Hello,

We run badminton coaching and demonstration sessions in sports halls, and we build and repair our own field equipment. We need a mobile badminton robot that drives about its half of the court and returns the shuttle with an ordinary racket. We would build 15 a year.

Our cameras and computer stay beside the court and radio the meeting point to the robot. It should reach 4.5 m/s ahead and sideways without turning first. The prediction firms up late, so in the last 0.3 s it must still shift the racket 0.35 m sideways or 0.2 m fore and aft. The strings must reach 20 m/s, and a return from 4 m behind the net must clear 1.55 m. A radio gap of half a second must not cost it its place on court.

It must take rackets up to 680 by 230 mm and 90 g, with grips about 26 mm across flats. A shuttle weighs 5 g.

With the racket on, it must pass a 1.6 m double door and fit 1.4 m of van floor. Two people lift it over steps, so 55 kg at most. Our chargers and bench supplies are for 48 V. We want 45 minutes of play on a battery, and a battery change without tools.

A trainer must be able to stop it from off the court and at the machine. From full speed it must stand within 2 s and 5 m. People will lean on it: allow 150 N down on its outermost ends and 150 N sideways on the racket's mounting.

It performs in front of an audience, so it should look like a finished product. Our own technicians must be able to change any drive with hand tools.

We aim at €20,000 a machine for parts and bought-in work, tooling included.

Regards,
Field equipment, coaching services

## Design

**What the court asks in forces**

1. I budget 40 kg. My tally of the parts comes to about 46 kg, still to be weighed, so I size on 46. With four wheels at 45° and a grip of 0.5, the base can accelerate at 0.5 × 9.81 × 0.707 = 3.5 m/s².

2. At that rate a late shift of 0.35 m takes 2 × √(0.35/3.5) = 0.63 s. The brief allows 0.3 s. No larger wheel motor helps, because grip is the limit.

**A slow heavy base under a fast light gantry**

3. So the base covers the court, and a two-axis gantry on its deck makes the last correction. A jointed arm would also do it, but each joint would carry the motors beyond it. On the gantry only about 4 kg moves sideways and 11 kg lengthwise (estimates).

4. The slides travel 878 mm across and 555 mm lengthwise. From the middle that leaves 439 and 277 mm each way, against the 350 and 200 asked. The bridge with its end pods is 1,434 mm wide, which leaves room in the 1.6 m door.

**Moving sideways without turning**

5. Four 152 mm omni wheels stand at 45° on the corners. Steered wheels would need four more motors and time to turn. At the drives' limit of 450 rpm a wheel runs 3.58 m/s, which gives 3.58/0.707 = 5.1 m/s ahead or sideways. Diagonally it is only 3.6 m/s.

6. Braking at 3.4 m/s² asks 46 × 3.4/(4 × 0.707) = 55 N a wheel, or 4.2 N m. The 400 W servo with its 12:1 gearhead gives 4.8 N m rated and 12 peak. Each axle runs in two 6002 bearings in a milled block, and a jaw coupling passes only torque, so the gearhead carries no wheel load.

7. Two sprung measuring wheels at right angles and a gyroscope keep the robot's place through radio gaps. The drive wheels can slip, so their encoders alone won't do.

**Belts for the slides**

8. A screw of 10 mm lead would have to turn at 16,500 rpm for 2.75 m/s. AT5 belts, 10 mm wide, do it on size 12 profile rails.
   - Lengthwise: 0.48 N m × 12 / 0.0398 m = 145 N, taken as 120 N after losses; 200 N peak.
   - Across: two motors, 2 × 0.187 × 4.3 / 0.0143 = 112 N, taken as 100 N; 200 N peak, and speeds up to 2.4 m/s.

9. The belts are set to 220 and 200 N a strand. A peak stroke loads a strand to about 405 N of the 560 allowed. A bearing beyond each driven pulley takes most of this pull off the gearhead's own bearings.

**A stroke that lifts over the net**

10. The racket turns about one axis that leans back 20°. When it points sideways, its strings are 645 mm above the floor and drive the shuttle forward and 20° upward. A second, tilting axis would put another motor on top of the tower, so I leave it out. The price is that the string centre only reaches heights from 0.47 to 0.82 m: no overhead strokes. Whether low returns alone will do is a question to you that is still open.

11. Two 150 W motors drive one spindle through 9:1 gearheads and 18:32 teeth, 16:1 in all. That gives 2 × 0.187 × 16 = 6.0 N m, taken as 4.7 rated, with 14 peak. At 433 rpm and 508 mm the strings run 23 m/s. One 400 W motor would be 0.34 kg lighter, but it needs a base-sized servo drive in the tower. Two opposite pinions also cancel their tooth forces on the spindle, and one small two-axis drive serves them, as another does the cross slide.

12. The grip lies in V seats under two caps, which take grips 24 to 28 mm high.

**Three leads to the moving parts**

13. Drives in the base would send eight motor and encoder leads to the gantry. Instead one drive board rides under the bridge and one in the tower. Only plus, minus and the bus pass through each energy chain, which is 16 mm wide inside.

14. The 48 V, 12 Ah pack slides through a side door onto a blind-mate plug, and one thumb screw holds it. The controller holds the drives to 60 A, since four wheel motors could ask 100.

**Stopping**

15. A button on the left wall or the trainer's transmitter drops a safety relay without the controller. The slides brake at once, the wheels run down a ramp, and after 2.5 s the contactor opens. Each slide has three limit sensors. The polyurethane buffers are for a stalled drive or a slow run, not a crash at full speed. A drive fault could bring 0.5 × 11 × 2.75² = 42 J lengthwise, and the end stops have yet to be sized for that.

**Making fifteen a year**

The price aim rules out injection moulds and castings, and limits the robot to two motor types.

- Frame: 6061 square tube, sawn, drilled in jigs and welded. The three rail seats are milled in one set-up after welding, because welding would pull them out of line.
- Shell: 3 mm ABS, vacuum formed over one male tool. It spans nothing under the deck; ties, stringers and ledges level with its top carry the panels. Lamps and grille are glued on.
- Floor, deck, troughs, tower frames: laser cut aluminium, bent where needed.
- Brackets, wheel blocks, gear case: milled 6061; all but the gear case are shaped for two or three set-ups.
- Axles, spindle, pins, gears: 42CrMo4, turned; the gears are hobbed and hardened.
- Pods, door, battery guide, pulley covers: sintered PA12, which needs no tool.
- Bought: motors, drives, wheels, rails, belts, pulleys, chains, battery, relay.

**Assembly and service**

1. Weld the frame, mill and tap the seats, fit the chain trough.
2. Fit out the floor plate on the bench and screw it under the frame; add the battery's tray and guide.
3. Pass the four wheel units in over the corner sills and bolt them down.
4. Fit the long drive, then the shell, handles and rails.
5. Build the bridge on a surface plate, set it on its carriages, fit the long belt, then screw the pulley covers over the shell's slots.
6. Set the tower on; run it along to align the rear rail; fit the cross belt, pods and racket. The belt's upper strand is drawn in through the pods' slots before it is clamped.
7. Lay the deck panels last. They lift straight off with the gantry at the other end.

**Check against the brief**

- 15 a year: met; the only forming tool is the shell's.
- €20,000: not costed; quotes for the parts and the shell's tool must come first. Served by tool-free parts, stock tube and two motor types.
- 4.5 m/s ahead and sideways: met on paper, 5.1 m/s.
- Late shift in 0.3 s: to be tested. Across, 100 N on 4 kg, held to 2.4 m/s, gives about 0.24 s; lengthwise, 200 N on 11 kg gives 0.21 s. It holds only if the slides start near the middle.
- Strings at 20 m/s: to be tested. They run 23 m/s at the drive's top speed, which it must reach within part of a turn.
- Net from 4 m: to be tested. The straight line passes at 0.645 + 4 × tan 20° = 2.1 m; a 0.3 s flight costs up to 0.44 m.
- Radio gap: to be tested.
- Racket and shuttle: met in size. The seats take 24 to 28 mm against about 26, and even the corner of a 680 by 230 mm outline swings 316 mm above the floor, over pods 299 mm high. At full speed 90 g, balanced some 0.27 m out, pulls 0.09 × 45² × 0.27 = 49 N; the caps' hold against that is to be tested.
- 1.6 by 1.4 m: met, 1,434 by 1,183 mm, with the bridge run forward and the racket over the tail.
- 55 kg: about 46 kg, to be weighed. There are four handles.
- 48 V: met for the bench supplies. The pack charges at 54.6 V, 5 A, so please check that your chargers are made for lithium-ion. 45 minutes: to be tested; 576 Wh allows 768 W on average.
- Battery without tools: met, by a door on magnets, the thumb screw and the blind-mate plug.
- Stop in 2 s and 5 m: 1.5 s and 3.8 m by the ramp, if the floor gives a grip of 0.5; to be tested.
- 150 N down on a pod: missed. At mid-length the rear tab carries 136 N and is stressed to 48 MPa, about the strength of PA12; with the hand at the pod's rear end it would be more than twice that. The tabs must become 6061 brackets that reach into the pod; their screws and their hold on its wall have to be worked out for 150 × 258/130 = 298 N. The robot doesn't tip: 65 N m at the pod's outer edge, against 127 less 17 with the tower at that end. With the bridge run back, the nearest wheel carries an estimated 350 N, and a 30 kg wheel is good for only 294 N. So the wheels are rated for 1.25 × 350/9.81 = 45 kg, a quarter over because the masses are still to be weighed.
- 150 N on the racket's mounting: not yet met. The spindle's lower bearing takes 150 × 180/37 = 730 N, so its 14.3 mm circlip groove sees 730 × 33.5/287 = 85 MPa, little for 42CrMo4 even with the notch. But that bearing, a 6800, has a static rating of only some 0.6 to 0.8 kN, depending on the make: a stronger one, such as a 6900, must take its place.
- Appearance: painted shell with lamps and grille; yours to judge.
- Drives changed with hand tools: to be tested. All are screwed in, but the five base motors go in before the shell, so their way out with it in place must be tried. A belt pulley's outer bearing is bonded and must be pulled first, and a pod comes off only once the cross belt is unclamped.

Other weak spots: the long belt runs open over the deck, so hands must stay off the deck while the drives are live. At the pulleys an open slot would let fingers into the belt's nip. A screwed cover closes each slot there, down to the belt's way in, and below the belt the shell's own wall does; the gaps left are at most 6.5 mm. At full travel the centre saddle stays 38 mm short of the covers. The lower nips aren't closed yet: beside the middle beam the deck is open 35 mm wide up to each cross tube, for the keys of the brackets' screws, and a hand can reach through it and under the tube to where the belt's lower strand meets the pulley. A plate under each cross tube, notched for the belt, must close that way. There is no bumper switch, and the four drive wheels are unsprung. On an uneven floor one can lose its grip, so the frame's give has to be worked out against the flatness of your halls, or the wheels sprung. With 3.8 m to stop, a switch would act too late: the robot's half needs a barrier, under the net too, whose gate opens only once the contactor has cut the drives, and keeps them dead until it is shut and the trainer, outside, has seen that nobody is within and reset the relay. It has to be worked out for 0.5 × 46 × 5.1² = 600 J, and costs set-up time and van room.

The model that follows still has the PA12 tabs, the 6800 on the spindle, no plates before the lower nips and no barrier. I won't release it for use until all four are put right.

design.py (build123d, millimetres) builds the pieces and their assembly, and ends with product, the parts list, where each made piece names the folder of its shop programs. Its other words: bodies: what moves as one, the first standing still; joins: how the copies of a body hold; joints: a tree, each at 0 in the pose drawn; stops: copies that meet at the end of a range; couples: gears, screws, belts and cables; rolls: how it runs on the floor; springs: their two ends; cables: drawn only; order: each copy with the way it comes from, and how far; show: about six seconds of the product at work; along: threaded on before the wire is fixed; yearly: how many are made in a year; spec: the ratings, loads, sizes and flows of such a product; drives: what moves each axis; tools: tool points with their payload. Part 1 of 5:

FILE: design.py
"""Mobile badminton robot: an omni-wheel base, a two-axis belt gantry on its deck, and a tower that swings the racket."""
import functools
import math

from build123d import *


BRIDGE_X, TOWER_Y, SWING = -70, -20, 12

# Shell. It is vacuum formed, and the reliefs that would lock on the tool are glued on
HEM, DECK, SKIN = 25, 185, 3
HALF_WIDTH, SIDE_SLOPE = 388, 0.12
TAIL, TAIL_SLOPE = 541, 0.09
# z, nose, its bow, front and rear corner radius
SKIRT = [(HEM, 636, 620, 265, 160), (115, 611, 780, 210, 145), (DECK, 549, 1300, 150, 135)]
NOSE_SLOPES = (0.1, 0.55, 1.2)  # run for each mm of rise, in the three rows
SHOULDER, BLEND = 13, 8
SILL_TOP, SILL_OUT = 42, 3
FRONT_BULGE = (314, -6, 124, 10, 5)  # mock wheel: x, z, radius, rise, turn toward the corner
REAR_BULGE = (-398, 46, 74, 6, -14)
FLANK = 20  # the mock wheels rise at this angle
FRONT_HUB_Z, REAR_HUB_Z, REAR_HUB_TURN = 62, 73, -5
HUB_R, HUB_DEPTH = 250, 0.9  # their hubs are dished no deeper than the wall's draft allows
TRIM, GLUE = 2, 0.1
SCOOP, SCOOP_AT = (182, 130, 54, 6), (-157, 63)  # half lengths at top and bottom, height, rim; x, z
HUMP_X, HUMP_R, HUMP_TOP, HUMP_HALF, HUMP_EDGE = 454, 64, 216, 36, 15
MOTOR_BULGE_R, MOTOR_BULGE_END = 33, 195
BAY_L, BAY_NOTCH = 760, (30, 26)  # the opening under the deck panels, and its notch for a stringer's end
SEAT_SLOT, BELT_SLOT, BELT_SLOT_X = (808, 22), (90, 20), 461
# Pulley covers: thickness; half widths of channel, crown and foot; where they end and are screwed, in degrees outward from a hump's top
PULLEY_COVER_T, PULLEY_COVER_HALF, PULLEY_COVER_ARC = 3, (10.5, 13.5, 22), (-20, 52)
COVER_SCREW_TURNS, COVER_SCREW_Y, COVER_HEAD = (-10, 40), 17.75, 6
TAIL_PLATE, TAIL_PLATE_Z, TAIL_DOTS = (390, 80, 0.91), 111, (32, 60, 6)  # dots: diameter, pitch, count
GRILLE_HALF, GRILLE_Z, GRILLE_BARS = 172, (62, 136), (75, 99, 123)
DOOR_X, DOOR_Z, DOOR_W, DOOR_H = 100, 110, 150, 112
KNUCKLE_D, KNUCKLE_HALF, HINGE_PIN = 8, 55, (3, 24)
KNUCKLE_GAP, FRICTION_CORD = 1.2, 1.5  # an O-ring on each pin is squeezed between the knuckles
HINGE_AT = (0, DOOR_H / 2 - 4.4, -SKIN / 2)
DOOR_MAGNETS = [(-69, -34), (69, -34)]
LEAD_NOTCH = (-58, -48)
FINGER_LIP = (4, 2)  # height and thickness of what a fingertip hooks behind
SILL_SCREWS = [(-30, -78), (14, -78)]
CONTROLS = {  # on the left wall: x, z, hole
    "start": (-12, 101, 12.2), "charge": (-47, 90, 16.2),
    "stop": (360, 135, 16.2),  # ahead of the bridge's travel
}

# Frame of square tube
TUBE, THICK_WALL, BEAM_WALL, THIN_WALL = 25, 3, 2, 1.5
FRAME_TOP = DECK - SKIN
UPPER_Z, LOWER_Z = FRAME_TOP - TUBE / 2, HEM + TUBE / 2
TRACK = 340  # y of the outer rails
BEAM_L = 784
CROSS_X = (BEAM_L + TUBE) / 2
SIDE_SILL_X = 230
END_SILL_Y = SIDE_SILL_X + TRACK - CROSS_X
CORNER = Vector((SIDE_SILL_X + CROSS_X) / 2, (TRACK + END_SILL_Y) / 2)
CORNER_L = (CROSS_X - SIDE_SILL_X) * math.sqrt(2)
MITRE = 22.5
POST_L = UPPER_Z - LOWER_Z - TUBE
QUADRANTS = [(1, 1), (-1, 1), (-1, -1), (1, -1)]
POSTS = [(i * x, j * y) for x, y in ((205, TRACK), (CROSS_X, 130)) for i, j in QUADRANTS]
FLOOR_T, FRAME_HOLE = 2.28, 5  # the hole for an M4 screw into the frame allows for the welding
SIDE_SILL_HOLES, END_SILL_HOLES = (-160, 0, 160), (-80, 80)
FLOOR_VENT_D, FLOOR_VENT_AT, MOTOR_VENT, PACK_VENT = 70, (335, 115), (196, 86), (110, 130)
# Seam ties, stringers and ledges stand level with the shell's top, and carry the deck panels over no more than 110
STRINGER, STRINGER_Y, STRINGER_L = 20, (64, 193), (BEAM_L - TUBE) / 2
LEDGE, LEDGE_FROM, LEDGE_L, SHORT_LEDGE_L = 15, 22, 350, 200

# Deck
PANEL_END, PANEL_Y, PANEL_T = 420, (9, 329), 1.52
PANEL_STEP, PANEL_STEP_Y, HANDLE_NOTCH = (230, 250), 48, (32, 216)
PANEL_SEAM = 0.6  # each side is in two halves, which lift off while the bridge stands at the other end
PANEL_SCREW_X, PANEL_SCREW_Y = 409, (58, 302)
HANDLE_X, HANDLE_Y, HANDLE_PITCH, HANDLE_CAP, HANDLE_SINK = 403, 180, 180, (25, 30, 9), 3
COVER_WALL, COVER_BARB = 0.8, (0.4, 1)  # the barb's depth and height

# Energy chains, 10 x 16 inside; each lies in a trough beside a tube, and bends its 4.5 cores on 8.5 diameters
CHAIN_W, CHAIN_H, CHAIN_INSIDE, CHAIN_FLOOR, CHAIN_OFF, CHAIN_LOOP = 22.5, 15, 16, 2, 28, 77
CORE_LANES, BUS_LANE = {1: 0.5, -1: -5}, 5.5  # plus, minus and the bus lead lie side by side
CHAIN_END_L, CHAIN_HOLES = 29, (14, 24)  # an end bracket's length and screws, back from its pin
DECK_PIN_X, SHELF_PIN_Y = -25, 75  # the fixed ends
SADDLE_PIN_X, TOWER_PIN_Y = -20, 84  # the moving ones, from the middle of bridge and tower
# With the buffers squeezed flat the deck chain has 30 of its 460 to spare, and its bend stays 12 from the cross tube
DECK_BEND, DECK_ARCH = -135, 101  # where it turns, from the bridge's middle, and how high it arches
BRIDGE_BEND = 320  # where the other turns, from the tower's middle
TROUGH_T, TROUGH_Y, TROUGH_LIP, TROUGH_WEB = 1.21, (-46, 8), 19, -13
TROUGH_X, TROUGH_SCREWS = (-385, 10), (-360, -200, -40)
SHELF_Y, SHELF_SCREWS, SHELF_NOTCH = (40, 545), (54, 300, 400, 530), (32, 3)

# Profile rail, miniature size 12
RAIL_W, RAIL_H, RAIL_PITCH, RAIL_SINK = 12, 8, 25, 4.5
BLOCK_L, BLOCK_W, BLOCK_H, BLOCK_HOLES = 34.7, 27, 13, (15, 20)
LONG_RAIL_L, CROSS_RAIL_L, SHORT_RAIL_L = 800, 1125, 50
SEAT_W, SEAT_H, SEAT_EDGE = 16, 8, 1.5
LONG_RAIL_Z = FRAME_TOP + SEAT_H
LONG_SCREWS = [s * (37.5 + 50 * k) for s in (-1, 1) for k in range(8)]  # a screw in every second hole, here and below
CROSS_SCREWS = [50 * k for k in range(-11, 12)]
LONG_STOP, CROSS_STOP, BUFFER_D, BUFFER_H = 362.5, 525, 20, 10
BUFFER_BORE, BUFFER_FLANGE, BUFFER_SPIGOT = 8, 3, (5.95, 4)  # a buffer's post stands in the rail's counterbore

# Limit sensors: one at each end of a slide's travel, and one between them that checks its count on every stroke
SENSOR, SENSOR_FLANGE, SENSOR_HOLES, SENSOR_DROP = (23, 14, 6), 3, [(-7, -3.5), (7, -3.5)], 7.5
SENSOR_MAGNET, LONG_HOME = (12, 3), 30

# Belts and pulleys, AT5 x 10, which bears 560 N
BELT_PITCH, BELT_W, BELT_BACK, BELT_CORD = 5, 10, 1.5, 0.6  # the cords lie this deep in the back, seen from the teeth
BELT_TOOTH = (3.6, 2.5, 1.2)  # root, tip, height
LONG_TEETH, CROSS_TEETH = 50, 18
LONG_R, CROSS_R = (n * BELT_PITCH / (2 * math.pi) for n in (LONG_TEETH, CROSS_TEETH))
LONG_PULLEY_X, LONG_PULLEY_Z = 462.5, 172
PULLEY_HUB, PULLEY_FACE, PULLEY_FLANGE = 8, 12, 1.5
PULLEY_MID = PULLEY_HUB + PULLEY_FLANGE + PULLEY_FACE / 2
PULLEY_SCREW_Z = PULLEY_HUB / 2 - PULLEY_MID
MOTOR_OFF, LUG_T, FOOT_T, FOOT_H, FOOT_L, FOOT_HOLES = 25, 8, 7, 18, 27, (7, 20)  # pulley brackets
STUB_THREAD, TENSION_SEAT, TENSION_SCREW_L = 10, 3, 50
DISC_SPRING = (10.2, 20, 1.1, 1.25)  # DIN 2093: bore, outside, thickness, and height as fitted, of 1.55 free
STEADY_BEARING = (8, 16, 5, 10.6)  # 688, on the tip of each small gearhead's shaft
PULLEY_BEARING = (12, 21, 5, 14.9)  # 6801, on the tip of the long pulley's shaft
PULLEY_FLOAT = 0.5  # end room in the seats of the belt pulleys' outer bearings
CHEEK_Z, WEB_HOLES = (34, 42), (14, 28)  # the cross pulleys' outer cheek

# Gearheads: diameter, length, pilot, its height, bolt circle, shaft, its length, key
BIG_GEARHEAD = (52, 65, 32, 3, 42, 12, 25, 4)
LONG_GEARHEAD = (*BIG_GEARHEAD[:6], 39, BIG_GEARHEAD[7])
CROSS_GEARHEAD = (42, 41, 25, 2, 32, 8, 39, 2)
SWING_GEARHEAD = (42, 56, 25, 2, 32, 8, 30, 2)
SHAFT_KEY_AT, SHAFT_TIP = 17, (0.03, 6)  # the play and length of a tip that slides into a bearing
BIG_MOTOR_L, SMALL_MOTOR, ENCODER_L = 95, (40, 67), 21
MOTOR_SOCKET, SOCKET_H = 9, 7

# Wheel units; places along the axle count inward from the wheel's middle
WHEEL_D, WHEEL_W, WHEEL_OUT = 152, 30, 42
WHEEL_BLOCK, BLOCK_DROP, BLOCK_LIP = (68, 52, 42), 28, 3
WHEEL_BEARING = (15, 32, 9, 20.4)  # 6002: bore, outside, width, inner ring
BLOCK_FROM, BLOCK_TO = WHEEL_OUT - WHEEL_BLOCK[2] / 2, WHEEL_OUT + WHEEL_BLOCK[2] / 2
BELL_SPIGOT, BELL_FLANGE, BELL_BORE, BELL_END = 4, (78, 6), 28, 116
BEARINGS_AT = (BLOCK_FROM + BLOCK_LIP, BLOCK_TO - BELL_SPIGOT - WHEEL_BEARING[2])
BELL_SCREWS = [(i * 28, j * 17) for i, j in QUADRANTS]
BLOCK_BOLTS, END_FLOAT = (-24, 24), 0.25
AXLE_COLLAR, AXLE_FROM, AXLE_STEP, AXLE_TO = 19, -14.5, 59.5, 78
COUPLING = (30, 35, 11)  # jaw coupling size 14: diameter, length, length of a hub
WHEEL_KEY, AXLE_KEY, GEAR_KEY = (5, 20, 3), (4, 16, 2.5), (4, 10, 2.5)  # DIN 6885: width, length, depth in the shaft
AXLE_KEY_AT = 68.5

# Measuring wheels
ODO_D, ODO_W, ODO_POST_X, ODO_PLATE_Y, ODO_PLATE_T = 58, 26, 42, 17, 4.76
ODO_POST, ODO_CAP_T = (24, 12), 4.76
ODO_RAIL_Y = ODO_PLATE_Y + ODO_PLATE_T + BLOCK_H
ODO_POST_Y = ODO_RAIL_Y + ODO_POST[1] / 2
ODO_SCREWS = (-7, 7)
ODO_TRAVEL = (SHORT_RAIL_L - BLOCK_L) / 2
SPRING_D, SPRING_WIRE, SPRING_FITTED, SPRING_FREE = 10, 0.9, 25, 36
SPRING_AT = Vector(0, ODO_PLATE_Y + ODO_PLATE_T / 2, HEM + SHORT_RAIL_L - SPRING_FITTED)
ODOMETERS = [Pos(190, -20), Pos(-185, -15) * Rot(0, 0, 90)]

# Electrics on the floor plate
BATTERY, BATTERY_AT, BATTERY_LUG, LUG_HOLE = (96, 195, 92), Vector(113, -240, 60), (30, 22, 4), (0, -109)
TRAY_T, TRAY_W, TRAY_L, TRAY_FOOT, TRAY_Y, TRAY_HOLE = 1.9, 140, 164, 20, -3, 5
TRAY_SCREWS = [(s * 83, y) for s in (-1, 1) for y in (-60, 26)]
GUIDE_WALL, GUIDE_PLAY, GUIDE_STOP, GUIDE_MOUTH, GUIDE_FLANGE = 2.5, 0.5, 4, (10, 4.5), (15, 3)  # the mouth's length and flare
GUIDE_SCREWS = [(i * 59, j * 65) for i, j in QUADRANTS]
DOCK, DOCK_Z, DOCK_SCREWS = (34, 12, 14), 66, (-21.5, 21.5)
SERVICE_X, SERVICE_Z, SERVICE_WING, SERVICE_HOLE = -68, 58, (30, 3), 16.4
RELAY, RELAY_AT, RELAY_HOLES = (90, 45, 30), Pos(150, 292, HEM), 51
SERVO, SERVO_HOLES = (96, 66, 26), 54
SERVOS = [
    Pos(x, y, HEM) * Rot(0, 0, turn) for x, y, turn in ((70, 230, 0), (-70, 230, 0), (-125, -245, 90), (-45, -245, 90), (-320, 0, 90))
]
POWER_BOARD, POWER_AT = (150, 100, 140, 90), Pos(0, -10)  # length, width, hole pitches
CONTROL_BOARD, CONTROL_AT = (90, 80, 80, 70), Pos(325, 0)
DRIVE_BOARD, BOARD_T = (130, 60, 120, 48), 1.6
MODULE = (55, 46, 15)
CONTACTOR_AT, CONTACTOR_HOLES = Pos(0, 110, HEM), 28
STANDOFF_L, LOOP_POST_L = 15, 40
POWER_IN, POWER_POLES, FUSE_Y = (-62, 0), 7.2, 21
POWER_OUTS = [(36, 40), (0, 40), (-36, -40), (0, -40), (-36, 40), (36, -40)]  # to the four wheels, the long slide and the gantry
CONTROL_SOCKETS = {
    "supply": (-37, -25), "coil": (-37, -15), "stop": (-37, 1), "bus": (-37, 18), "odometer 1": (-20, -33), "odometer 2": (-2, -33),
    "service": (20, -33), "start": (38, 16),
}
LINK_PLUG, LINK_H, BUS_PLUG, MOTOR_PLUG, ENCODER_PLUG = (37, 9), 4.2, (50, 12), (48, -1), (42, -14)  # at either end of a drive board
HOME_PLUG, LIMIT_PLUG = (-48, -23.5), (13, -26)

# Bridge; x counts from its middle
SADDLE = (150, 30, 11)
SADDLE_Z = LONG_RAIL_Z + BLOCK_H
SADDLE_BLOCKS, SADDLE_SINK = (-32, 32), 6
GAUGE, BRIDGE_TUBE, BRIDGE_L = 65, 20, 1230
BRIDGE_CORNER = 0.5  # the tubes lie open to the hand, and are extruded with round corners
TUBE_Z = SADDLE_Z + SADDLE[2]
CROSS_RAIL_Z = TUBE_Z + BRIDGE_TUBE
TUBE_SCREWS = [(i * GAUGE, j * 9.5) for i, j in QUADRANTS]
PAD_X, PAD_L, CLAMP_SCREW, CLAMP_T = 95, 38, 10, 3.04
PAD_Z = LONG_PULLEY_Z + LONG_R - BELT_CORD
WING = (26, 39, 7)  # the centre saddle's wing over the deck chain's end: width, reach, thickness
LONG_TRAVEL = LONG_STOP - (BUFFER_D + SADDLE[0]) / 2
LONG_MARKS = (-LONG_TRAVEL, LONG_HOME, LONG_TRAVEL)
TIE_W, TIE_Z, TIE_SCREWS, TIE_SCREW_Z = 24, (221, 243), (-6, 6), 226
TIE_Y, TIE_EYE_X, TIE_EYE_D = (BRIDGE_L - TIE_W) / 2, 27, 16
CROSS_TIE, CROSS_TIE_AT, CROSS_TIE_SCREWS = (30, 10), Vector(0, -370, 228), (-10, 10)
CROSS_TIE_EYES = [(i * x, j * 11) for x in (24, 37) for i, j in QUADRANTS]
PLATE_Z = CROSS_RAIL_Z + BLOCK_H
CROSS_PULLEY_Y, CROSS_PULLEY_Z = 650, PLATE_Z - BELT_BACK + BELT_CORD - CROSS_R
BRIDGE_BOARD_Y = -105

# The guard behind a drive board; heights count from the board's solder side
GUARD_WALL, GUARD_PLAY, GUARD_DEPTH, GUARD_END, GUARD_BOSS = 1.5, 0.5, 4.5, 11, (10, 7, 2)  # a boss's diameter, recess and thickness
GUARD_MAGNET = (0, 24)

# Pods
POD_ROWS = [(-193, 95), (-163, 122), (-113, 148), (-43, 162), (27, 151), (87, 121)]  # x, height
POD_Y, POD_Z, POD_OVAL, POD_WALL = 652, 218, 0.8, 2.5
POD_SCREWS, POD_TAB, POD_RIB = (558, 574), 8, (6, 12)
POD_NOTCH = (8 - GAUGE, -37)  # behind the blister the end tie's room opens through the wall, from x to x

# Tower; places along the swing axis count from the gearheads' face
TOWER_PLATE, TOWER_BLOCKS = (180, 152, 4.76), 52  # the plate overhangs its carriages by more than a buffer can give
TOWER_Z = PLATE_Z + TOWER_PLATE[2]
TOWER_WINDOW, TOWER_WINDOW_Y = (92, 24, 6), 22
TOWER_MAGNET = (GAUGE - (BRIDGE_TUBE + SENSOR[2]) / 2, 0)
TOWER_MAGNET_L = 8  # flush with the plate's top, it reaches down toward the sensors beside the steel rail
CROSS_TRAVEL = CROSS_STOP - (BUFFER_D + TOWER_PLATE[1]) / 2
CROSS_MARKS = (-CROSS_TRAVEL, 0, CROSS_TRAVEL)
FRAME_GAP, FRAME_T, LEG = 70, 4.76, 19
LEAN, SWING_AT = 20, Vector(-21.5, 0, 434)
SWING_FRAME = Pos(SWING_AT) * Rot(0, -LEAN, 0)
TOWER_TOP, TOWER_FRONT = 53, 53
FOOT_BAR, FOOT_SCREWS = 18, (-17, 17)
FOOT_X = (TOWER_PLATE[0] - LEG) / 2
BOARD_TIE, BOARD_TIE_Z, BOARD_TIE_OFF = (10, 22), (291, 397), 7
SPACER_D, SPACERS = 10, [(44, -26), (44, -114)]
GRIPPER, GRIPPER_Y = (28, 42, 11), 55
TAKE_UP, LET_OUT, DRAW_SCREW_Z = 6, 2, -6.2  # the cross belt's tensioner moves this far in and out; the belt stretches by 4
MOTOR_PLATE, GEAR_CASE, GEAR_ROOM = (60, 92, 10), (56, 38), (40, 15)
CASE_TOP = MOTOR_PLATE[2] + GEAR_CASE[1]
CASE_SCREWS, CASE_SIDE_SCREWS = [(24, 2), (24, 28), (-24, -2), (-24, -28)], [(-10, 35), (10, 35)]
CASE_DOWEL, CASE_DOWELS, CASE_DOWEL_IN = (3, 10), [(24, -18), (-24, 18)], 6  # they line up the bores of plate and case
GEAR_MODULE, PINION_TEETH, GEAR_TEETH, BACKLASH, GEAR_Z = 1, 18, 32, 0.08, (11, 24)
MOTOR_SPREAD, MOTOR_TURN = GEAR_MODULE * (PINION_TEETH + GEAR_TEETH) / 2, -70
SWING_MOTORS = [Rot(0, 0, MOTOR_TURN + turn) * Pos(MOTOR_SPREAD, 0) for turn in (0, 180)]
TOP_BEARING, LOW_BEARING = (15, 28, 7, 19.2), (10, 19, 5, 12.9)  # 6902 and 6800
CAP_D, CAP_BORE, CAP_T, CAP_CIRCLE = 46, 25, 3.04, 37
HOME_Z, HOME_FLAT, HOME_SENSOR, HOME_GAP = 32, (10, 5), (8, 35), 1  # the flat's length and radius, the sensor's size
SPINDLE_D, FLANGE_D, FLANGE_Z, FLANGE_CIRCLE = 18, 30, (78, 83, 87), 23.5
SHAFT_D, SHAFT_TOP = 16, 191
TONGUE_L, TONGUE_Y, TONGUE_SCREWS = 19, (-6, 4), (4.5, 14.5)  # the shaft's flatted end, screwed into the holder's slot

# Racket and its holder; the racket points along -x
RACKET_Z, GRIP = 225, (24, 26)
GRIP_CHAMFER, GRIP_ROOM = 6, (26, 28.5)  # the V seats bear on the grip's slanted faces, and take grips 24 to 28 high
COLLARS, COLLAR, COLLAR_GAP = (0, -98), (30, 42, 17), 3
COLLAR_SCREWS = [(i * 11.5, j * 17.5) for i, j in QUADRANTS]
BOSS_Y = 12
BUTT, GRIP_END, CONE_END, THROAT = 32, -125, -168, -380
HOOP, HOOP_SECTION, STRING_PITCH = (128, 106), (6, 10), 10

# Screws: clearance hole, counterbore and pitch; head diameter, head height and key
CLEAR = {3: 3.4, 4: 4.5, 5: 5.5, 6: 6.6}
SINK = {3: 6, 4: 7.5, 5: 9, 6: 11}
PITCH = {3: 0.5, 4: 0.7, 5: 0.8, 6: 1, 8: 1, 10: 1.5}  # M8 is the home sensor's fine thread
HEADS = {
    "ISO4762": {3: (5.5, 3, 2.5), 4: (7, 4, 3), 5: (8.5, 5, 4), 6: (10, 6, 5)},
    "ISO7380": {3: (5.7, 1.65, 2), 4: (7.6, 2.2, 2.5), 5: (9.5, 2.75, 3)},
}
PRESS, LEAD_IN, EDGE_BREAK, SET_SCREW_L = 0.02, 0.5, 0.3, 5
TAPPING_SCREW, TAPPING_PILOT = (2.9, 9.5), 2.4
KEY_PLAY = 0.06  # a hub's keyway, DIN 6885 D10
SEAT, SLIDING_SEAT, JOURNAL = -0.016, 0.01, 0.008  # bearing seats N7 and H7 and journals k6, at the middle of their tolerance
CLINCH = {3: (4.2, 6.3, 1.5), 4: (5.4, 7.9, 2), 5: (6.4, 8.7, 2)}  # self-clinching nuts: hole, diameter, height
RIVET_NUT, RIVET_HEAD = {4: (6, 9.2, 4.5), 5: (7, 10.4, 5.5)}, 0.5  # hole, length as set, thread; depth of the small head
TAPPED, REAMED, COUNTERSUNK, DEBURRED = "tapped", "reamed", "countersunk", "deburred"
MOUTH_CHAMFERS = {COUNTERSUNK: RIVET_HEAD, DEBURRED: EDGE_BREAK}
UP, DOWN = (Align.CENTER, Align.CENTER, Align.MIN), (Align.CENTER, Align.CENTER, Align.MAX)
X, Y, Z = Vector(1, 0, 0), Vector(0, 1, 0), Vector(0, 0, 1)


def toward(at, way):
    """A place whose z points that way."""
    return Plane(origin=at, z_dir=way).location


def spot(place, *point):
    return (place * Pos(*point)).position


def heading(place, way):
    return spot(place, way) - place.position


def circle_of(d, count=4, start=45):
    return [(d / 2 * math.cos(a), d / 2 * math.sin(a)) for a in (math.radians(start + 360 * k / count) for k in range(count))]


def drilled(holes):
    """The room of holes, each (mouth, way in, diameter, depth); a fifth entry says how it is finished."""
    rooms = []
    for at, way, d, depth, *kind in holes:
        mouth = Plane(origin=at, z_dir=way)
        rooms.append(Solid.make_cylinder(d / 2, depth, mouth))
        if kind and (edge := MOUTH_CHAMFERS.get(kind[0])):
            rooms[-1] += Solid.make_cone(d / 2 + edge, d / 2, edge, mouth)
    return rooms


def block(x0, x1, y0, y1, z0, z1):
    return Solid.make_box(x1 - x0, y1 - y0, z1 - z0, Plane(origin=(x0, y0, z0)))


def turned(steps, bore=0, edge=0.5):
    """A round piece about z from steps (diameter, from, to), chamfered at both ends."""
    with BuildPart() as piece:
        with BuildSketch(Plane.XZ):
            rim = [point for d, a, b in steps for point in ((d / 2, a), (d / 2, b))]
            (r0, z0), (r1, z1) = rim[0], rim[-1]
            Polygon(
                (bore / 2, z0), (r0 - edge, z0), (r0, z0 + edge), *rim[1:-1], (r1, z1 - edge), (r1 - edge, z1), (bore / 2, z1), align=None,
            )
        revolve(axis=Axis.Z)
    return piece.part


def key_seat(key, d, at):
    """The seat of a DIN 6885 key on the +x side of a shaft about z."""
    with BuildPart() as seat:
        with BuildSketch(Plane(origin=(d / 2 - key[2], 0, at), x_dir=Z, z_dir=X)):
            SlotOverall(key[1], key[0])
        extrude(amount=key[0])
    return seat.part


def keyway_top(d, width):
    """DIN 6885: from the axis to the floor of a hub's keyway."""
    return d / 2 + {2: 1, 4: 1.8, 5: 2.3}[width]


def keyway(d, width, z0, z1, corner=0):
    way = block(0, keyway_top(d, width), -(width + KEY_PLAY) / 2, (width + KEY_PLAY) / 2, z0, z1)
    return way.fillet(corner, way.edges().filter_by(Axis.Z)) if corner else way


# Shell and trim
# The shell is clamped to the frame by the screws of the deck panels and handles

def side_at(z):
    return HALF_WIDTH - SIDE_SLOPE * (z - HEM)


def tail_at(z):
    return TAIL - TAIL_SLOPE * (z - HEM)


def on_side(x, z, side=-1, out=0):
    """A plane on the shell's flat side, its z pointing out and its y up the slope."""
    return Plane(origin=(x, side * side_at(z), z), x_dir=(-side, 0, 0), z_dir=(0, side, SIDE_SLOPE)).offset(out)


DOOR_PLANE = on_side(DOOR_X, DOOR_Z)
CONTROL_PLANES = {name: on_side(x, z, 1) for name, (x, z, _) in CONTROLS.items()}
TAIL_PLANE = Plane(origin=(-tail_at(TAIL_PLATE_Z), 0, TAIL_PLATE_Z), x_dir=-Y, z_dir=(-1, 0, TAIL_SLOPE))


def plan(row, slope, out):
    """The shell's outline at one height, grown by out: a bowed nose, straight sides and tail, round corners."""
    z, nose, bow, front, rear = row
    half, tail, reach = (
        side_at(z) + out * math.hypot(1, SIDE_SLOPE), tail_at(z) + out * math.hypot(1, TAIL_SLOPE), out * math.hypot(1, slope)
    )
    nose, bow, front, rear = nose + reach, bow + out, front + reach, rear + out
    turn = math.asin((half - front) / (bow - front))
    x, y, corner = nose - bow + bow * math.cos(turn), bow * math.sin(turn), nose - bow + (bow - front) * math.cos(turn)
    with BuildLine(Plane.XY.offset(z)) as outline:
        ThreePointArc((x, -y), (nose, 0), (x, y))
        RadiusArc((x, y), (corner, half), -front)
        Line((corner, half), (rear - tail, half))
        RadiusArc((rear - tail, half), (-tail, half - rear), -rear)
        Line((-tail, half - rear), (-tail, rear - half))
        RadiusArc((-tail, rear - half), (rear - tail, -half), -rear)
        Line((rear - tail, -half), (corner, -half))
        RadiusArc((corner, -half), (x, -y), -front)
    return Wire(outline.line.edges())


@functools.cache
def skirt(out):
    """The plain body of the shell, grown by out."""
    return Solid.make_loft([plan(row, slope, out) for row, slope in zip(SKIRT, NOSE_SLOPES)])


def wheel_bulge(bulge, side, inset):
    """A mock wheel: a low cone, steeper fore and aft where it lies on the corner, cut off parallel to the wall."""
    x, z, radius, rise, turn = bulge
    sunk, upright, level = radius * abs(math.sin(math.radians(turn))), math.radians(FLANK), math.radians(FLANK + abs(turn))
    axis = Plane(on_side(x, z, side, -sunk).location * Rot(0, -side * turn, -90))

    def section(h):
        high, long = (radius - (up + inset / math.cos(flank)) / math.tan(flank) for up, flank in ((h - sunk, upright), (h, level)))
        return Wire([
            Edge.make_spline(
                [axis.from_local_coords((high * u, long * v, h)) for u, v in circle_of(2, 16, 0)], periodic=True,
                parameters=list(range(17)),
            )
        ])

    cone = Solid.make_loft([section(-20), section(sunk + rise + 8 - inset)], ruled=True)
    return cone.split(Plane.XY.offset(DECK - 2 * SHOULDER), Keep.BOTTOM) & skirt(rise - inset)


def hub_dishes(side, inset):
    """What hollows the mock wheels' hubs: a ball in the flat front one, and a level roll in the rear one, which lies on the corner."""
    front, rear = (
        on_side(bulge[0], z, side, bulge[3] - inset - depth).location
        for bulge, z, depth in ((FRONT_BULGE, FRONT_HUB_Z, HUB_DEPTH), (REAR_BULGE, REAR_HUB_Z, HUB_DEPTH + 0.6))
    )
    return [
        front * Pos(0, 0, HUB_R) * Rot(90, 0, 0) * Solid.make_sphere(HUB_R),
        rear * Rot(0, -side * REAR_HUB_TURN, 0) * Solid.make_cylinder(HUB_R, 80, Plane(origin=(-40, 0, HUB_R), x_dir=Y, z_dir=X)),
    ]


def sill(inset):
    """The bumper round the hem; its top slopes back into the wall."""
    low = SKIRT[0]
    rows = [
        ((z, low[1] - (z - HEM) * NOSE_SLOPES[0], *low[2:]), out)
        for z, out in ((HEM, SILL_OUT), (SILL_TOP - inset / 4, SILL_OUT), (SILL_TOP + 32 - inset / 4, -5))
    ]
    return Solid.make_loft([plan(row, NOSE_SLOPES[0], out - inset) for row, out in rows], ruled=True)


def hump(inset):
    """The guard over a belt pulley, about y."""
    with BuildPart() as guard:
        with BuildSketch() as section:
            r, half = HUMP_R - inset, HUMP_HALF - inset
            Polygon((0, -half - 10), (r, -half), (r, half), (0, half + 10), align=None)
            fillet(section.vertices().group_by(Axis.X)[-1], HUMP_EDGE - inset)
        revolve(axis=Axis.Y, revolution_arc=180)
    return guard.part.rotate(Axis.Y, 180)


def motor_bulge(inset):
    """The low swelling over the lengthwise motor, about y."""
    r = MOTOR_BULGE_R - inset
    with BuildPart() as swelling:
        with BuildSketch() as section:
            Rectangle(r, MOTOR_BULGE_END + 12 - inset, align=Align.MIN)
            fillet(section.vertices().group_by(Axis.Y)[-1].sort_by(Axis.X)[-1], r - 12)
        revolve(axis=Axis.Y, revolution_arc=180)
    return swelling.part.rotate(Axis.Y, 180)


@functools.cache
def shell_body(inset):
    """The shell's outside, or with inset = SKIN its inside."""
    with BuildPart() as body:
        add(skirt(-inset))
        if inset:
            split(bisect_by=Plane.XY.offset(DECK - inset), keep=Keep.BOTTOM)
        fillet(body.faces().sort_by(Axis.Z)[-1].edges(), SHOULDER - inset)
        motor = Pos(-LONG_PULLEY_X, 0, LONG_PULLEY_Z - 2) * motor_bulge(inset)
        add(motor)
        add([Pos(x, 0, HUMP_TOP - HUMP_R) * hump(inset) for x in (-HUMP_X, HUMP_X)])
        level = body.faces().filter_by(Plane.XY).sort_by(Axis.Z)[-1]
        saddle = [
            e
            for e in body.edges()
            if (e @ 0.5).Z > DECK + 1 - inset and abs(e.center().Y - HUMP_HALF) < 15 and motor.distance_to(e @ 0.5) < 0.01
        ]
        fillet([e for wire in level.inner_wires() for e in wire.edges()] + saddle, BLEND + inset)
        add(sill(inset))
        add([wheel_bulge(bulge, side, inset) for bulge in (FRONT_BULGE, REAR_BULGE) for side in (-1, 1)])
        add([dish for side in (-1, 1) for dish in hub_dishes(side, inset)], mode=Mode.SUBTRACT)
    return body.part


HANDLE_HOLES = [(i * HANDLE_X, j * HANDLE_Y + s * HANDLE_PITCH / 2) for i, j in QUADRANTS for s in (-1, 1)]
PANEL_HOLES = [(i * PANEL_SCREW_X, j * y) for i, j in QUADRANTS for y in PANEL_SCREW_Y]
SEAM_HOLES = [(0, s * y) for s in (-1, 1) for y in PANEL_SCREW_Y]
SILL_HOLES = [(DOOR_PLANE.from_local_coords((x, y, SILL_OUT)), -DOOR_PLANE.z_dir, CLEAR[3], SKIN + 1) for x, y in SILL_SCREWS]
CONTROL_HOLES = [(plane.origin, -plane.z_dir, CONTROLS[name][2], SKIN + 1) for name, plane in CONTROL_PLANES.items()]
HUMPS = [Rot(0, 0, turn) * Pos(HUMP_X, 0, HUMP_TOP - HUMP_R) for turn in (0, 180)]  # on their axes, with x pointing out
COVER_SPOTS = [Rot(0, turn, 0) * Pos(0, s * COVER_SCREW_Y) for turn in COVER_SCREW_TURNS for s in (-1, 1)]
COVER_SEAT = HUMP_R + PULLEY_COVER_T - EDGE_BREAK
COVER_HOLES = [
    (spot(hump * at, 0, 0, HUMP_R), heading(hump * at, -Z), TAPPING_PILOT, SKIN + 1) for hump in HUMPS for at in COVER_SPOTS
]


def deck_openings():
    """The belt's slots first; then the bay under the panels, the slots for the rails' seats and the notches for the stringers."""
    (notch, wide), (inner, outer) = BAY_NOTCH, STRINGER_Y
    rows = [
        *[((s * BELT_SLOT_X, 0), BELT_SLOT, 5) for s in (-1, 1)], ((0, 0), (BAY_L, 2 * TRACK), 10),
        *[((0, y), SEAT_SLOT, 5) for y in (-TRACK, 0, TRACK)],
        *[((s * BAY_L / 2, 0), (notch, 2 * inner + wide), 5) for s in (-1, 1)],
        *[((i * BAY_L / 2, j * outer), BAY_NOTCH, 5) for i, j in QUADRANTS],
    ]
    openings = []
    for at, size, radius in rows:
        with BuildSketch() as opening:
            with Locations(at):
                RectangleRounded(*size, radius)
        openings.append(opening.sketch)
    return openings


def door_opening():
    with BuildSketch() as opening:
        RectangleRounded(DOOR_W, DOOR_H, 4)
    return opening.sketch


def make_shell():
    with BuildPart() as shell:
        add(shell_body(0))
        add(shell_body(SKIN), mode=Mode.SUBTRACT)
        for opening in deck_openings():
            extrude(Pos(0, 0, FRAME_TOP - 1) * opening, amount=40, mode=Mode.SUBTRACT)
        add(
            drilled([((x, y, DECK), -Z, d, SKIN + 1) for d, holes in ((6.6, HANDLE_HOLES), (5.5, PANEL_HOLES)) for x, y in holes]),
            mode=Mode.SUBTRACT,
        )
        extrude(DOOR_PLANE * door_opening(), amount=SKIN + 2, both=True, mode=Mode.SUBTRACT)
        add(drilled([(at - way, way, d, depth + 1) for at, way, d, depth in SILL_HOLES + CONTROL_HOLES + COVER_HOLES]), mode=Mode.SUBTRACT)
    return shell.part


def laid_on(outline, high, low=GLUE):
    """What an outline, pushed along its normal, cuts from a layer over the shell."""
    prism = Solid.extrude(outline.face(), outline.face().normal_at() * 200)
    return (prism & skirt(high)) - skirt(low)


def corner_outline(plane, points, radii, shrink=0):
    """An outline through points of the shell, as seen square to the plane."""
    with BuildSketch() as outline:
        corners = [tuple(plane.to_local_coords(Vector(p)))[:2] for p in points]
        Polygon(*corners, align=None)
        for corner, radius in zip(corners, radii):
            fillet(outline.vertices().sort_by_distance((*corner, 0))[0], radius)
        if shrink:
            offset(amount=-shrink)
    return plane * outline.sketch


@functools.cache
def make_right_headlamp():
    view = Plane(origin=(440, -205, 0), x_dir=(1, 1, 0), z_dir=(1, -1, 0))
    corners, radii = [(425, -362, 162), (476, -349, 104), (566, -246, 106), (566, -194, 150)], (6, 18, 34, 7)
    with BuildPart() as lamp:
        add(laid_on(corner_outline(view, corners, radii), 5, GLUE / 5))
        add(laid_on(corner_outline(view, corners, radii, 5), 8, TRIM), mode=Mode.SUBTRACT)  # the lens lies sunk in its bezel
    return lamp.part


@functools.cache
def make_right_tail_lamp():
    view = Plane(origin=(-430, -250, 0), x_dir=(1, -1, 0), z_dir=(-1, -1, 0))
    corners, radii = [(-530, -222, 160), (-528, -268, 113), (-422, -372, 113), (-438, -364, 160)], (5, 24, 8, 16)
    with BuildPart() as lamp:
        add(laid_on(corner_outline(view, corners, radii), TRIM))
        add(laid_on(corner_outline(view, corners, radii, 3), 5, 1))
    return lamp.part


def mirrored(piece):
    with BuildPart() as other:
        add(piece)
        mirror(about=Plane.XZ, mode=Mode.REPLACE)
    return other.part


def make_left_headlamp():
    return mirrored(make_right_headlamp())


def make_left_tail_lamp():
    return mirrored(make_right_tail_lamp())


def make_grille():
    low, high = GRILLE_Z
    with BuildSketch(Plane.YZ.offset(500)) as front:
        Polygon((8 - GRILLE_HALF, low), (GRILLE_HALF - 8, low), (GRILLE_HALF + 8, high), (-GRILLE_HALF - 8, high), align=None)
        fillet(front.vertices(), 8)
        for k, z in enumerate(GRILLE_BARS):
            with Locations((0, z)):
                SlotOverall(2 * GRILLE_HALF - 24 + 10 * k, 13, mode=Mode.SUBTRACT)
    with BuildPart() as grille:
        add(laid_on(front.sketch, 5))
    return grille.part


def make_scoop_rim():
    """The rim of the mock air scoop; it is alike at both ends, and serves either side."""
    half, low, high, wide = SCOOP
    with BuildPart() as rim:
        with BuildSketch() as outline:
            Polygon((-low, 0), (low, 0), (half, high), (-half, high), align=None)
            fillet(outline.vertices().group_by(Axis.Y)[0], 50)
            offset(amount=-wide, mode=Mode.SUBTRACT)
            fillet(outline.vertices().group_by(Axis.Y)[-1], 3)
        extrude(amount=TRIM)
    return rim.part


def make_tail_plate():
    with BuildPart() as plate:
        with BuildSketch():
            RectangleRounded(*TAIL_PLATE[:2], 2)
            with GridLocations(TAIL_DOTS[1], 1, TAIL_DOTS[2], 1):
                Circle(TAIL_DOTS[0] / 2, mode=Mode.SUBTRACT)
        extrude(amount=TAIL_PLATE[2])
    return plate.part


def make_pulley_cover():
    """It lies over the slot in a hump, whose axis is y. Its channel clears the belt by 2, and the idler at the end of its slot by 1.8."""
    thick, (channel, crown, foot), (start, end) = PULLEY_COVER_T, PULLEY_COVER_HALF, PULLEY_COVER_ARC
    top = HUMP_R + 2 * thick
    with BuildPart() as band:
        with BuildSketch() as section:
            with Locations((HUMP_R, 0)):
                Rectangle(thick, 2 * foot, align=(Align.MIN, Align.CENTER))
                Rectangle(2 * thick, 2 * crown, align=(Align.MIN, Align.CENTER))
                Rectangle(thick, 2 * channel, align=(Align.MIN, Align.CENTER), mode=Mode.SUBTRACT)
            fillet(section.vertices().group_by(Axis.X)[-1], 2)
        revolve(axis=Axis.Y, revolution_arc=end - start)
    with BuildPart() as cover:
        add(band.part.rotate(Axis.Y, start - 90))
        for d, depth in ((COVER_HEAD, top - COVER_SEAT), (CLEAR[3], 2 * thick + 1)):
            add(drilled([(spot(at, 0, 0, top), heading(at, -Z), d, depth) for at in COVER_SPOTS]), mode=Mode.SUBTRACT)
    return cover.part


def knuckle(x0, x1, d):
    return Solid.make_cylinder(d / 2, x1 - x0, Plane(origin=Vector(HINGE_AT) + X * x0, z_dir=X))


def make_door():
    with BuildPart() as door:
        with BuildSketch():
            RectangleRounded(DOOR_W - 1.6, DOOR_H - 1.6, 3.2)
            with Locations((0, HINGE_AT[1] - KNUCKLE_D / 2 - 1)):
                Rectangle(DOOR_W, 20, align=(Align.CENTER, Align.MIN), mode=Mode.SUBTRACT)
                Rectangle(2 * KNUCKLE_HALF, KNUCKLE_D / 2, align=(Align.CENTER, Align.MIN))
            with Locations((LEAD_NOTCH[0], LEAD_NOTCH[1] - 6)):
                SlotCenterToCenter(12, 9, rotation=90, mode=Mode.SUBTRACT)
        extrude(amount=-SKIN)
        add(knuckle(-KNUCKLE_HALF, KNUCKLE_HALF, KNUCKLE_D))
        bowl, brow, (lip, thick) = Pos(0, -13, 12), -11, FINGER_LIP  # finger scoop
        add(bowl * Solid.make_sphere(24.5) & block(-30, 30, -45, brow + lip + 2.5, -20, -1))
        finger_room = block(-30, 30, -45, brow, -20, 1) + block(-30, 30, brow, brow + lip, -20, -thick)
        add(bowl * Solid.make_sphere(22) & finger_room, mode=Mode.SUBTRACT)
        add([knuckle(x, x + 10, HINGE_PIN[0] + 0.3) for x in (-KNUCKLE_HALF, KNUCKLE_HALF - 10)], mode=Mode.SUBTRACT)
        add(drilled([((x, y, -SKIN), Z, 6.2, 2) for x, y in DOOR_MAGNETS]), mode=Mode.SUBTRACT)
    return door.part


def make_door_frame():
    """Glued behind the opening: the door's hinge, its ledge, and a tab that the sill is screwed to"""
    back, thick, ((left, low), (right, _)) = -SKIN - GLUE, 4, SILL_SCREWS
    with BuildPart() as frame:
        with BuildSketch(Plane.XY.offset(back)):
            RectangleRounded(DOOR_W + 22, DOOR_H + 16, 6)
            with Locations(((left + right) / 2, low - 5)):
                RectangleRounded(right - left + 16, 28, 4, align=(Align.CENTER, Align.MIN))
            with Locations((0, 2.5)):
                RectangleRounded(DOOR_W - 24, DOOR_H - 3, 2, mode=Mode.SUBTRACT)
            with Locations((0, 8)):
                RectangleRounded(DOOR_W - 10, 68, 4, mode=Mode.SUBTRACT)  # wider between magnets and knuckles
        extrude(amount=-thick)
        with Locations([(x, y, back) for x, y in SILL_SCREWS]):
            Cylinder(4, SILL_OUT + GLUE, align=UP)
        for x in (-KNUCKLE_HALF - KNUCKLE_GAP - 16, KNUCKLE_HALF + KNUCKLE_GAP):
            add(knuckle(x, x + 16, KNUCKLE_D))
        add(knuckle(-DOOR_W, DOOR_W, HINGE_PIN[0] + 0.1), mode=Mode.SUBTRACT)
        add(drilled([((x, y, back), -Z, 6.2, 2) for x, y in DOOR_MAGNETS]), mode=Mode.SUBTRACT)
        with Locations(SILL_SCREWS):
            Hole(TAPPING_PILOT / 2)
    return frame.part


def deck_panel(narrow):
    """As it lies at the front left."""
    (inner, outer), seam, ear = PANEL_Y, PANEL_SEAM / 2, LONG_RAIL_L / 2 + 1
    edge = [(seam, PANEL_STEP_Y)] if narrow else [(seam, inner), (PANEL_STEP[0], inner), (PANEL_STEP[1], PANEL_STEP_Y)]
    with BuildPart() as panel:
        with BuildSketch():
            Polygon(*edge, (PANEL_END, PANEL_STEP_Y), (PANEL_END, TRACK + 4), (ear, TRACK + 4), (ear, outer), (seam, outer), align=None)
            with Locations((PANEL_END, HANDLE_Y)):
                Rectangle(*HANDLE_NOTCH, align=(Align.MAX, Align.CENTER), mode=Mode.SUBTRACT)
            fillet(vertices(), 2)
            for d, holes in ((FRAME_HOLE, PANEL_HOLES), (CLEAR[4], SEAM_HOLES)):
                with Locations(holes):
                    Circle(d / 2, mode=Mode.SUBTRACT)
        extrude(amount=PANEL_T)
    return panel.part


def make_deck_panel():
    return deck_panel(False)


def make_narrow_deck_panel():
    """It lies beside the chain's slot."""
    return deck_panel(True)


TROUGH_DROP = FRAME_TOP - TUBE - (TUBE_Z - WING[2] - CHAIN_H - CHAIN_LOOP)
TROUGH_NUT_HOLES = [((DECK_PIN_X + x, -CHAIN_OFF, -TROUGH_DROP - TROUGH_T), Z, CLINCH[3][0], TROUGH_T) for x in CHAIN_HOLES]
SHELF_NUT_HOLES = [((SHELF_PIN_Y - x, -CHAIN_OFF, -TROUGH_T), Z, CLINCH[3][0], TROUGH_T) for x in CHAIN_HOLES]


def trough(ends, screw, screw_places, nut_holes, drop=0):
    """Along x, screwed under a tube on y = 0; the chain runs between its lip and the tube, or the web by which its floor is dropped."""
    (lip, edge), t, web = TROUGH_Y, TROUGH_T, TROUGH_WEB
    under = [((web, -drop - t), 2 * t), ((web, -t), t)] if drop else []
    over = [((web - t, 0), 2 * t), ((web - t, -drop), t)] if drop else []
    corners = [
        ((lip, -drop - t), 2 * t), *under, ((edge, -t), 0), ((edge, 0), 0), *over, ((lip + t, -drop), t),
        ((lip + t, TROUGH_LIP - drop), 0), ((lip, TROUGH_LIP - drop), 0),
    ]
    with BuildPart() as folded:
        with BuildSketch(Plane.YZ.offset(ends[0])) as section:
            Polygon(*[corner for corner, _ in corners], align=None)
            for corner, radius in corners:
                if radius:
                    fillet(section.vertices().sort_by_distance((*corner, 0))[0], radius)
        extrude(amount=ends[1] - ends[0])
        add(drilled(nut_holes + [((x, 0, 0), -Z, CLEAR[screw], t) for x in screw_places]), mode=Mode.SUBTRACT)
    return folded.part


def make_chain_trough():
    return trough(TROUGH_X, 4, TROUGH_SCREWS, TROUGH_NUT_HOLES, TROUGH_DROP)


def pod_body(wall):
    """The right pod's outside, or with a wall the room in it, open at the front."""
    rows = [
        (x + wall * (x == POD_ROWS[0][0]) + wall / 5 * (x == POD_ROWS[-1][0]), h / 2 - wall, h * POD_OVAL / 2 - wall) for x, h in POD_ROWS
    ]
    return Solid.make_loft([
        Wire([Edge.make_ellipse(high, wide, Plane(origin=(x, -POD_Y, POD_Z), x_dir=-Z, z_dir=X))]) for x, high, wide in rows
    ])


def pod_fairing(wall):
    """The blister over the belt's way in."""
    with BuildPart() as fairing:
        with Locations(Pos(12, 50 - POD_Y, 247) * Rot(0, 90, 0)):
            Cylinder(23 - wall, 110 - 2 * wall)
        fillet(fairing.edges().filter_by(GeomType.CIRCLE), 18 - wall)
    return fairing.part


@functools.cache
def make_right_pod():
    outer, under, web = GAUGE + BRIDGE_TUBE / 2, TUBE_Z - POD_TAB, POD_RIB[0] / 2
    with BuildPart() as pod:
        add(pod_body(0))
        add(pod_fairing(0))
        add([block(x - 12, x + 12, -POD_Y + 20, 8 - POD_SCREWS[0], under, TUBE_Z) for x in (-GAUGE, GAUGE)])  # tabs under the tubes
        add([block(x - web, x + web, -POD_Y + 20, -POD_SCREWS[1] - 6, under - 14, under) for x in (-GAUGE, GAUGE)])
        add([pod_body(POD_WALL), pod_fairing(POD_WALL)], mode=Mode.SUBTRACT)
        for x in (-GAUGE, GAUGE):  # ribs lead the tabs' load round the lower half
            add(
                (pod_body(POD_WALL / 2) & block(x - web, x + web, -POD_Y - 90, 90 - POD_Y, 0, TUBE_Z - 2)) - pod_body(POD_WALL + POD_RIB[1])
            )
        add(block(-outer - 5, 100, 20 - POD_Y, -500, TUBE_Z, CROSS_RAIL_Z + 1), mode=Mode.SUBTRACT)  # the pod slides on from behind
        add(block(POD_NOTCH[0], 100, 20 - POD_Y, 1 - TIE_Y + TIE_W / 2, CROSS_RAIL_Z, TIE_Z[1] + 1), mode=Mode.SUBTRACT)
        add(block(*POD_NOTCH, 20 - POD_Y, -500, CROSS_RAIL_Z, TIE_Z[1] + 1), mode=Mode.SUBTRACT)
        add(block(-8, 8, 20 - POD_Y, -500, CROSS_RAIL_Z, PLATE_Z + 6), mode=Mode.SUBTRACT)
        add(drilled([((x, -y, under), Z, CLEAR[3], POD_TAB) for x in (-GAUGE, GAUGE) for y in POD_SCREWS]), mode=Mode.SUBTRACT)
    return pod.part


def make_left_pod():
    return mirrored(make_right_pod())


# Frame and floor

def wheel_place(i, j):
    """A wheel's place: z runs inward along its axle, y up."""
    out = Vector(i, j).normalized()
    return Plane(origin=Vector(i * CORNER.X, j * CORNER.Y, WHEEL_D / 2) + out * WHEEL_OUT, x_dir=Z.cross(-out), z_dir=-out).location


WHEELS = [wheel_place(i, j) for i, j in QUADRANTS]
BLOCK_BOLT_SPOTS = [tuple(spot(wheel, x, 0, WHEEL_OUT))[:2] for wheel in WHEELS for x in BLOCK_BOLTS]
FLOOR_SCREWS = [(x, s * TRACK) for s in (-1, 1) for x in SIDE_SILL_HOLES] + [(s * CROSS_X, y) for s in (-1, 1) for y in END_SILL_HOLES]
TRAY_SPOTS = [(BATTERY_AT.X + x, BATTERY_AT.Y + y) for x, y in TRAY_SCREWS]
SERVO_SPOTS = [tuple(spot(servo, s * SERVO_HOLES, 0))[:2] for servo in SERVOS for s in (-1, 1)]
CONTACTOR_SPOTS = [tuple(spot(CONTACTOR_AT, s * CONTACTOR_HOLES, 0))[:2] for s in (-1, 1)]
BOARD_SPOTS = [
    tuple(spot(at, i * size[2] / 2, j * size[3] / 2))[:2]
    for size, at in ((POWER_BOARD, POWER_AT), (CONTROL_BOARD, CONTROL_AT)) for i, j in QUADRANTS
]
RELAY_SPOTS = [tuple(spot(RELAY_AT, s * RELAY_HOLES, 0))[:2] for s in (-1, 1)]
ODO_SPOTS = [tuple(spot(odo, ODO_POST_X + x, ODO_POST_Y))[:2] for odo in ODOMETERS for x in ODO_SCREWS]
IN_WALL = THICK_WALL + 1


def screw_inside(mouth, way, d, size):
    """The head passes through a tube's near wall and bears on the far one, so that the screw can't crush the tube."""
    return [(mouth, way, SINK[d], IN_WALL), (Vector(mouth) + way * size, -way, CLEAR[d], IN_WALL)]


DECK_BEAM_HOLES = [
    *[((x, 0, TUBE / 2), -Z, FRAME_HOLE, IN_WALL) for x in (*LONG_SCREWS, -LONG_STOP, LONG_STOP)],  # vents, and room for the seat's taps
    *[((x, 0, -TUBE / 2), Z, RIVET_NUT[4][0], IN_WALL, COUNTERSUNK) for x in TROUGH_SCREWS],
]

CROSS_TUBE_HOLES = [  # as it lies at the tail
    *[
        ((x + CROSS_X, y, TUBE / 2), -Z, RIVET_NUT[d][0], IN_WALL, COUNTERSUNK)
        for d, holes in ((5, HANDLE_HOLES), (4, PANEL_HOLES)) for x, y in holes if x < 0
    ],
    *[  # for the brackets' feet and, at the nose, the belt's tension screws
        hole
        for s in (-1, 1) for y, d in (*[(y, 5) for y in FOOT_HOLES], (-LUG_T / 2, 4))
        for hole in screw_inside((TUBE / 2, s * (MOTOR_OFF + y), LONG_PULLEY_Z - UPPER_Z), -X, d, TUBE)
    ],
]
SEAM_TIE_HOLES = [((0, y - TRACK / 2, TUBE / 2), -Z, RIVET_NUT[4][0], IN_WALL, COUNTERSUNK) for y in PANEL_SCREW_Y]
STRINGER_X = (TUBE + STRINGER_L) / 2
STRINGER_HOLES = [  # for a limit sensor's screws, from either side; all stringers are drilled alike, which vents them
    ((mark + u - STRINGER_X, -STRINGER / 2, STRINGER / 2 - SENSOR_DROP + v), Y, TAPPING_PILOT, STRINGER)
    for mark in LONG_MARKS[1:] for u, v in SENSOR_HOLES
]
SIDE_SILL_NUT_HOLES, END_SILL_NUT_HOLES = (
    [((x, 0, -TUBE / 2), Z, RIVET_NUT[4][0], IN_WALL, COUNTERSUNK) for x in holes] for holes in (SIDE_SILL_HOLES, END_SILL_HOLES)
)
CORNER_SILL_HOLES = [hole for x in BLOCK_BOLTS for hole in screw_inside((x, 0, -TUBE / 2), Z, 6, TUBE)]
POST_HOLES = [((TUBE / 2, 0, 0), -X, 3, IN_WALL)]  # vent for welding
RAIL_SEAT_HOLES = [((x, 0, SEAT_H), -Z, 3, SEAT_H, TAPPED) for x in (*LONG_SCREWS, -LONG_STOP, LONG_STOP)]


def square_tube(size, wall, length, holes, plane=Plane.YZ, mitre=0, corner=0):
    """Centred on the origin; a mitred one is longer on its +y side."""
    with BuildPart() as tube:
        with BuildSketch(plane):
            Rectangle(size, size)
            if corner:
                fillet(vertices(), corner)
            Rectangle(size - 2 * wall, size - 2 * wall, mode=Mode.SUBTRACT)
        extrude(amount=length / 2 + size * bool(mitre), both=True)
        for end in (-1, 1) if mitre else ():
            split(bisect_by=Plane(origin=(end * length / 2, 0, 0), z_dir=(-end, math.tan(math.radians(mitre)), 0)))
        add(drilled(holes), mode=Mode.SUBTRACT)
    return tube.part


def make_deck_beam():
    return square_tube(TUBE, BEAM_WALL, BEAM_L, DECK_BEAM_HOLES)


def make_cross_tube():
    return square_tube(TUBE, THICK_WALL, 2 * TRACK + TUBE, CROSS_TUBE_HOLES, Plane.XZ)


def make_side_sill():
    return square_tube(TUBE, THIN_WALL, 2 * SIDE_SILL_X, SIDE_SILL_NUT_HOLES, mitre=MITRE)


def make_end_sill():
    return square_tube(TUBE, THIN_WALL, 2 * END_SILL_Y, END_SILL_NUT_HOLES, mitre=MITRE)


def make_corner_sill():
    return square_tube(TUBE, THICK_WALL, CORNER_L, CORNER_SILL_HOLES, mitre=MITRE)


def make_post():
    return square_tube(TUBE, THIN_WALL, POST_L, POST_HOLES, Plane.XY)


def make_seam_tie():
    return square_tube(TUBE, THIN_WALL, TRACK - TUBE, SEAM_TIE_HOLES, Plane.XZ)


def make_stringer():
    return square_tube(STRINGER, THIN_WALL, STRINGER_L, STRINGER_HOLES)


def ledge(length):
    """An angle along x, with its heel on the axis."""
    with BuildPart() as angle:
        with BuildSketch(Plane.YZ):
            Rectangle(LEDGE, THIN_WALL, align=Align.MIN)
            Rectangle(THIN_WALL, LEDGE, align=Align.MIN)
        extrude(amount=length / 2, both=True)
    return angle.part


def make_ledge():
    return ledge(LEDGE_L)


def make_short_ledge():
    """Beside the middle rail, as far as the panel's step."""
    return ledge(SHORT_LEDGE_L)


def make_rail_seat():
    """Welded on its beam; then the faces and datum edges of all three are milled in one set-up, and tapped"""
    with BuildPart() as seat:
        Box(LONG_RAIL_L, SEAT_W, SEAT_H + SEAT_EDGE, align=UP)
        add(block(-LONG_RAIL_L, LONG_RAIL_L, -SEAT_W, RAIL_W / 2, SEAT_H, 2 * SEAT_H), mode=Mode.SUBTRACT)
        add(drilled(RAIL_SEAT_HOLES), mode=Mode.SUBTRACT)
    return seat.part


FLOOR_NUT_HOLES = [((x, y, 0), Z, CLINCH[4][0], FLOOR_T) for x, y in TRAY_SPOTS + SERVO_SPOTS + CONTACTOR_SPOTS + RELAY_SPOTS]


def make_floor_plate():
    with BuildPart() as plate:
        with BuildSketch():
            Polygon(*[(i * x, j * y) for i, j in QUADRANTS for x, y in [(CROSS_X, END_SILL_Y), (SIDE_SILL_X, TRACK)][::i * j]], align=None)
            offset(amount=TUBE / 2)
            with Locations([odo * Pos(-4, 23) for odo in ODOMETERS]):
                RectangleRounded(68, 80, 3, mode=Mode.SUBTRACT)  # the measuring wheels reach through
            with Locations([Pos(*tuple(spot(wheel, 0, 0, 165))[:2]) * Rot(0, 0, 45 * i * j) for wheel, (i, j) in zip(WHEELS, QUADRANTS)]):
                SlotOverall(*MOTOR_VENT, mode=Mode.SUBTRACT)  # air for the wheel motors
            with Locations([(i * FLOOR_VENT_AT[0], j * FLOOR_VENT_AT[1]) for i, j in QUADRANTS]):
                Circle(FLOOR_VENT_D / 2, mode=Mode.SUBTRACT)
            with Locations((BATTERY_AT.X, BATTERY_AT.Y + TRAY_Y)):
                RectangleRounded(*PACK_VENT, 30, mode=Mode.SUBTRACT)  # the battery's tray bridges it
            for d, spots in ((FRAME_HOLE, FLOOR_SCREWS), (CLEAR[4], ODO_SPOTS), (CLEAR[3], BOARD_SPOTS), (SINK[6] + 2, BLOCK_BOLT_SPOTS)):
                with Locations(spots):
                    Circle(d / 2, mode=Mode.SUBTRACT)
        extrude(amount=FLOOR_T)
        add(drilled(FLOOR_NUT_HOLES), mode=Mode.SUBTRACT)
    return plate.part


TRAY_H, TRAY_FRONT, TRAY_TIP = BATTERY_AT.Z - HEM, TRAY_Y - TRAY_L / 2, -BATTERY[1] / 2 - BATTERY_LUG[1]
TRAY_NUT_HOLES = [((x, y, TRAY_H), -Z, CLINCH[d][0], TRAY_T) for d, holes in ((4, GUIDE_SCREWS), (5, [LUG_HOLE])) for x, y in holes]
GUIDE_BACK = BATTERY[1] / 2 + GUIDE_STOP


def make_battery_tray():
    """A top-hat section that lifts the pack to the door's sill, with a tongue for the pack's thumb screw."""
    with BuildPart() as tray:
        with BuildSketch(Plane.XZ.offset(-TRAY_Y)) as section:
            w, t = TRAY_W / 2, TRAY_T
            Polygon(
                (0, TRAY_H - t), (w - t, TRAY_H - t), (w - t, 0), (w + TRAY_FOOT, 0), (w + TRAY_FOOT, t), (w, t), (w, TRAY_H), (0, TRAY_H),
                align=None,
            )
            for corner, radius in (((w - t, TRAY_H - t), t), ((w, t), t), ((w - t, 0), 2 * t), ((w, TRAY_H), 2 * t)):
                fillet(section.vertices().sort_by_distance((*corner, 0))[0], radius)
            mirror(about=Plane.YZ)
        extrude(amount=TRAY_L / 2, both=True)
        add(block(-BATTERY[0] / 2, BATTERY[0] / 2, TRAY_TIP, TRAY_FRONT, TRAY_H - TRAY_T, TRAY_H))
        add(drilled(TRAY_NUT_HOLES + [((x, y, 0), Z, TRAY_HOLE, TRAY_T) for x, y in TRAY_SCREWS]), mode=Mode.SUBTRACT)
    return tray.part
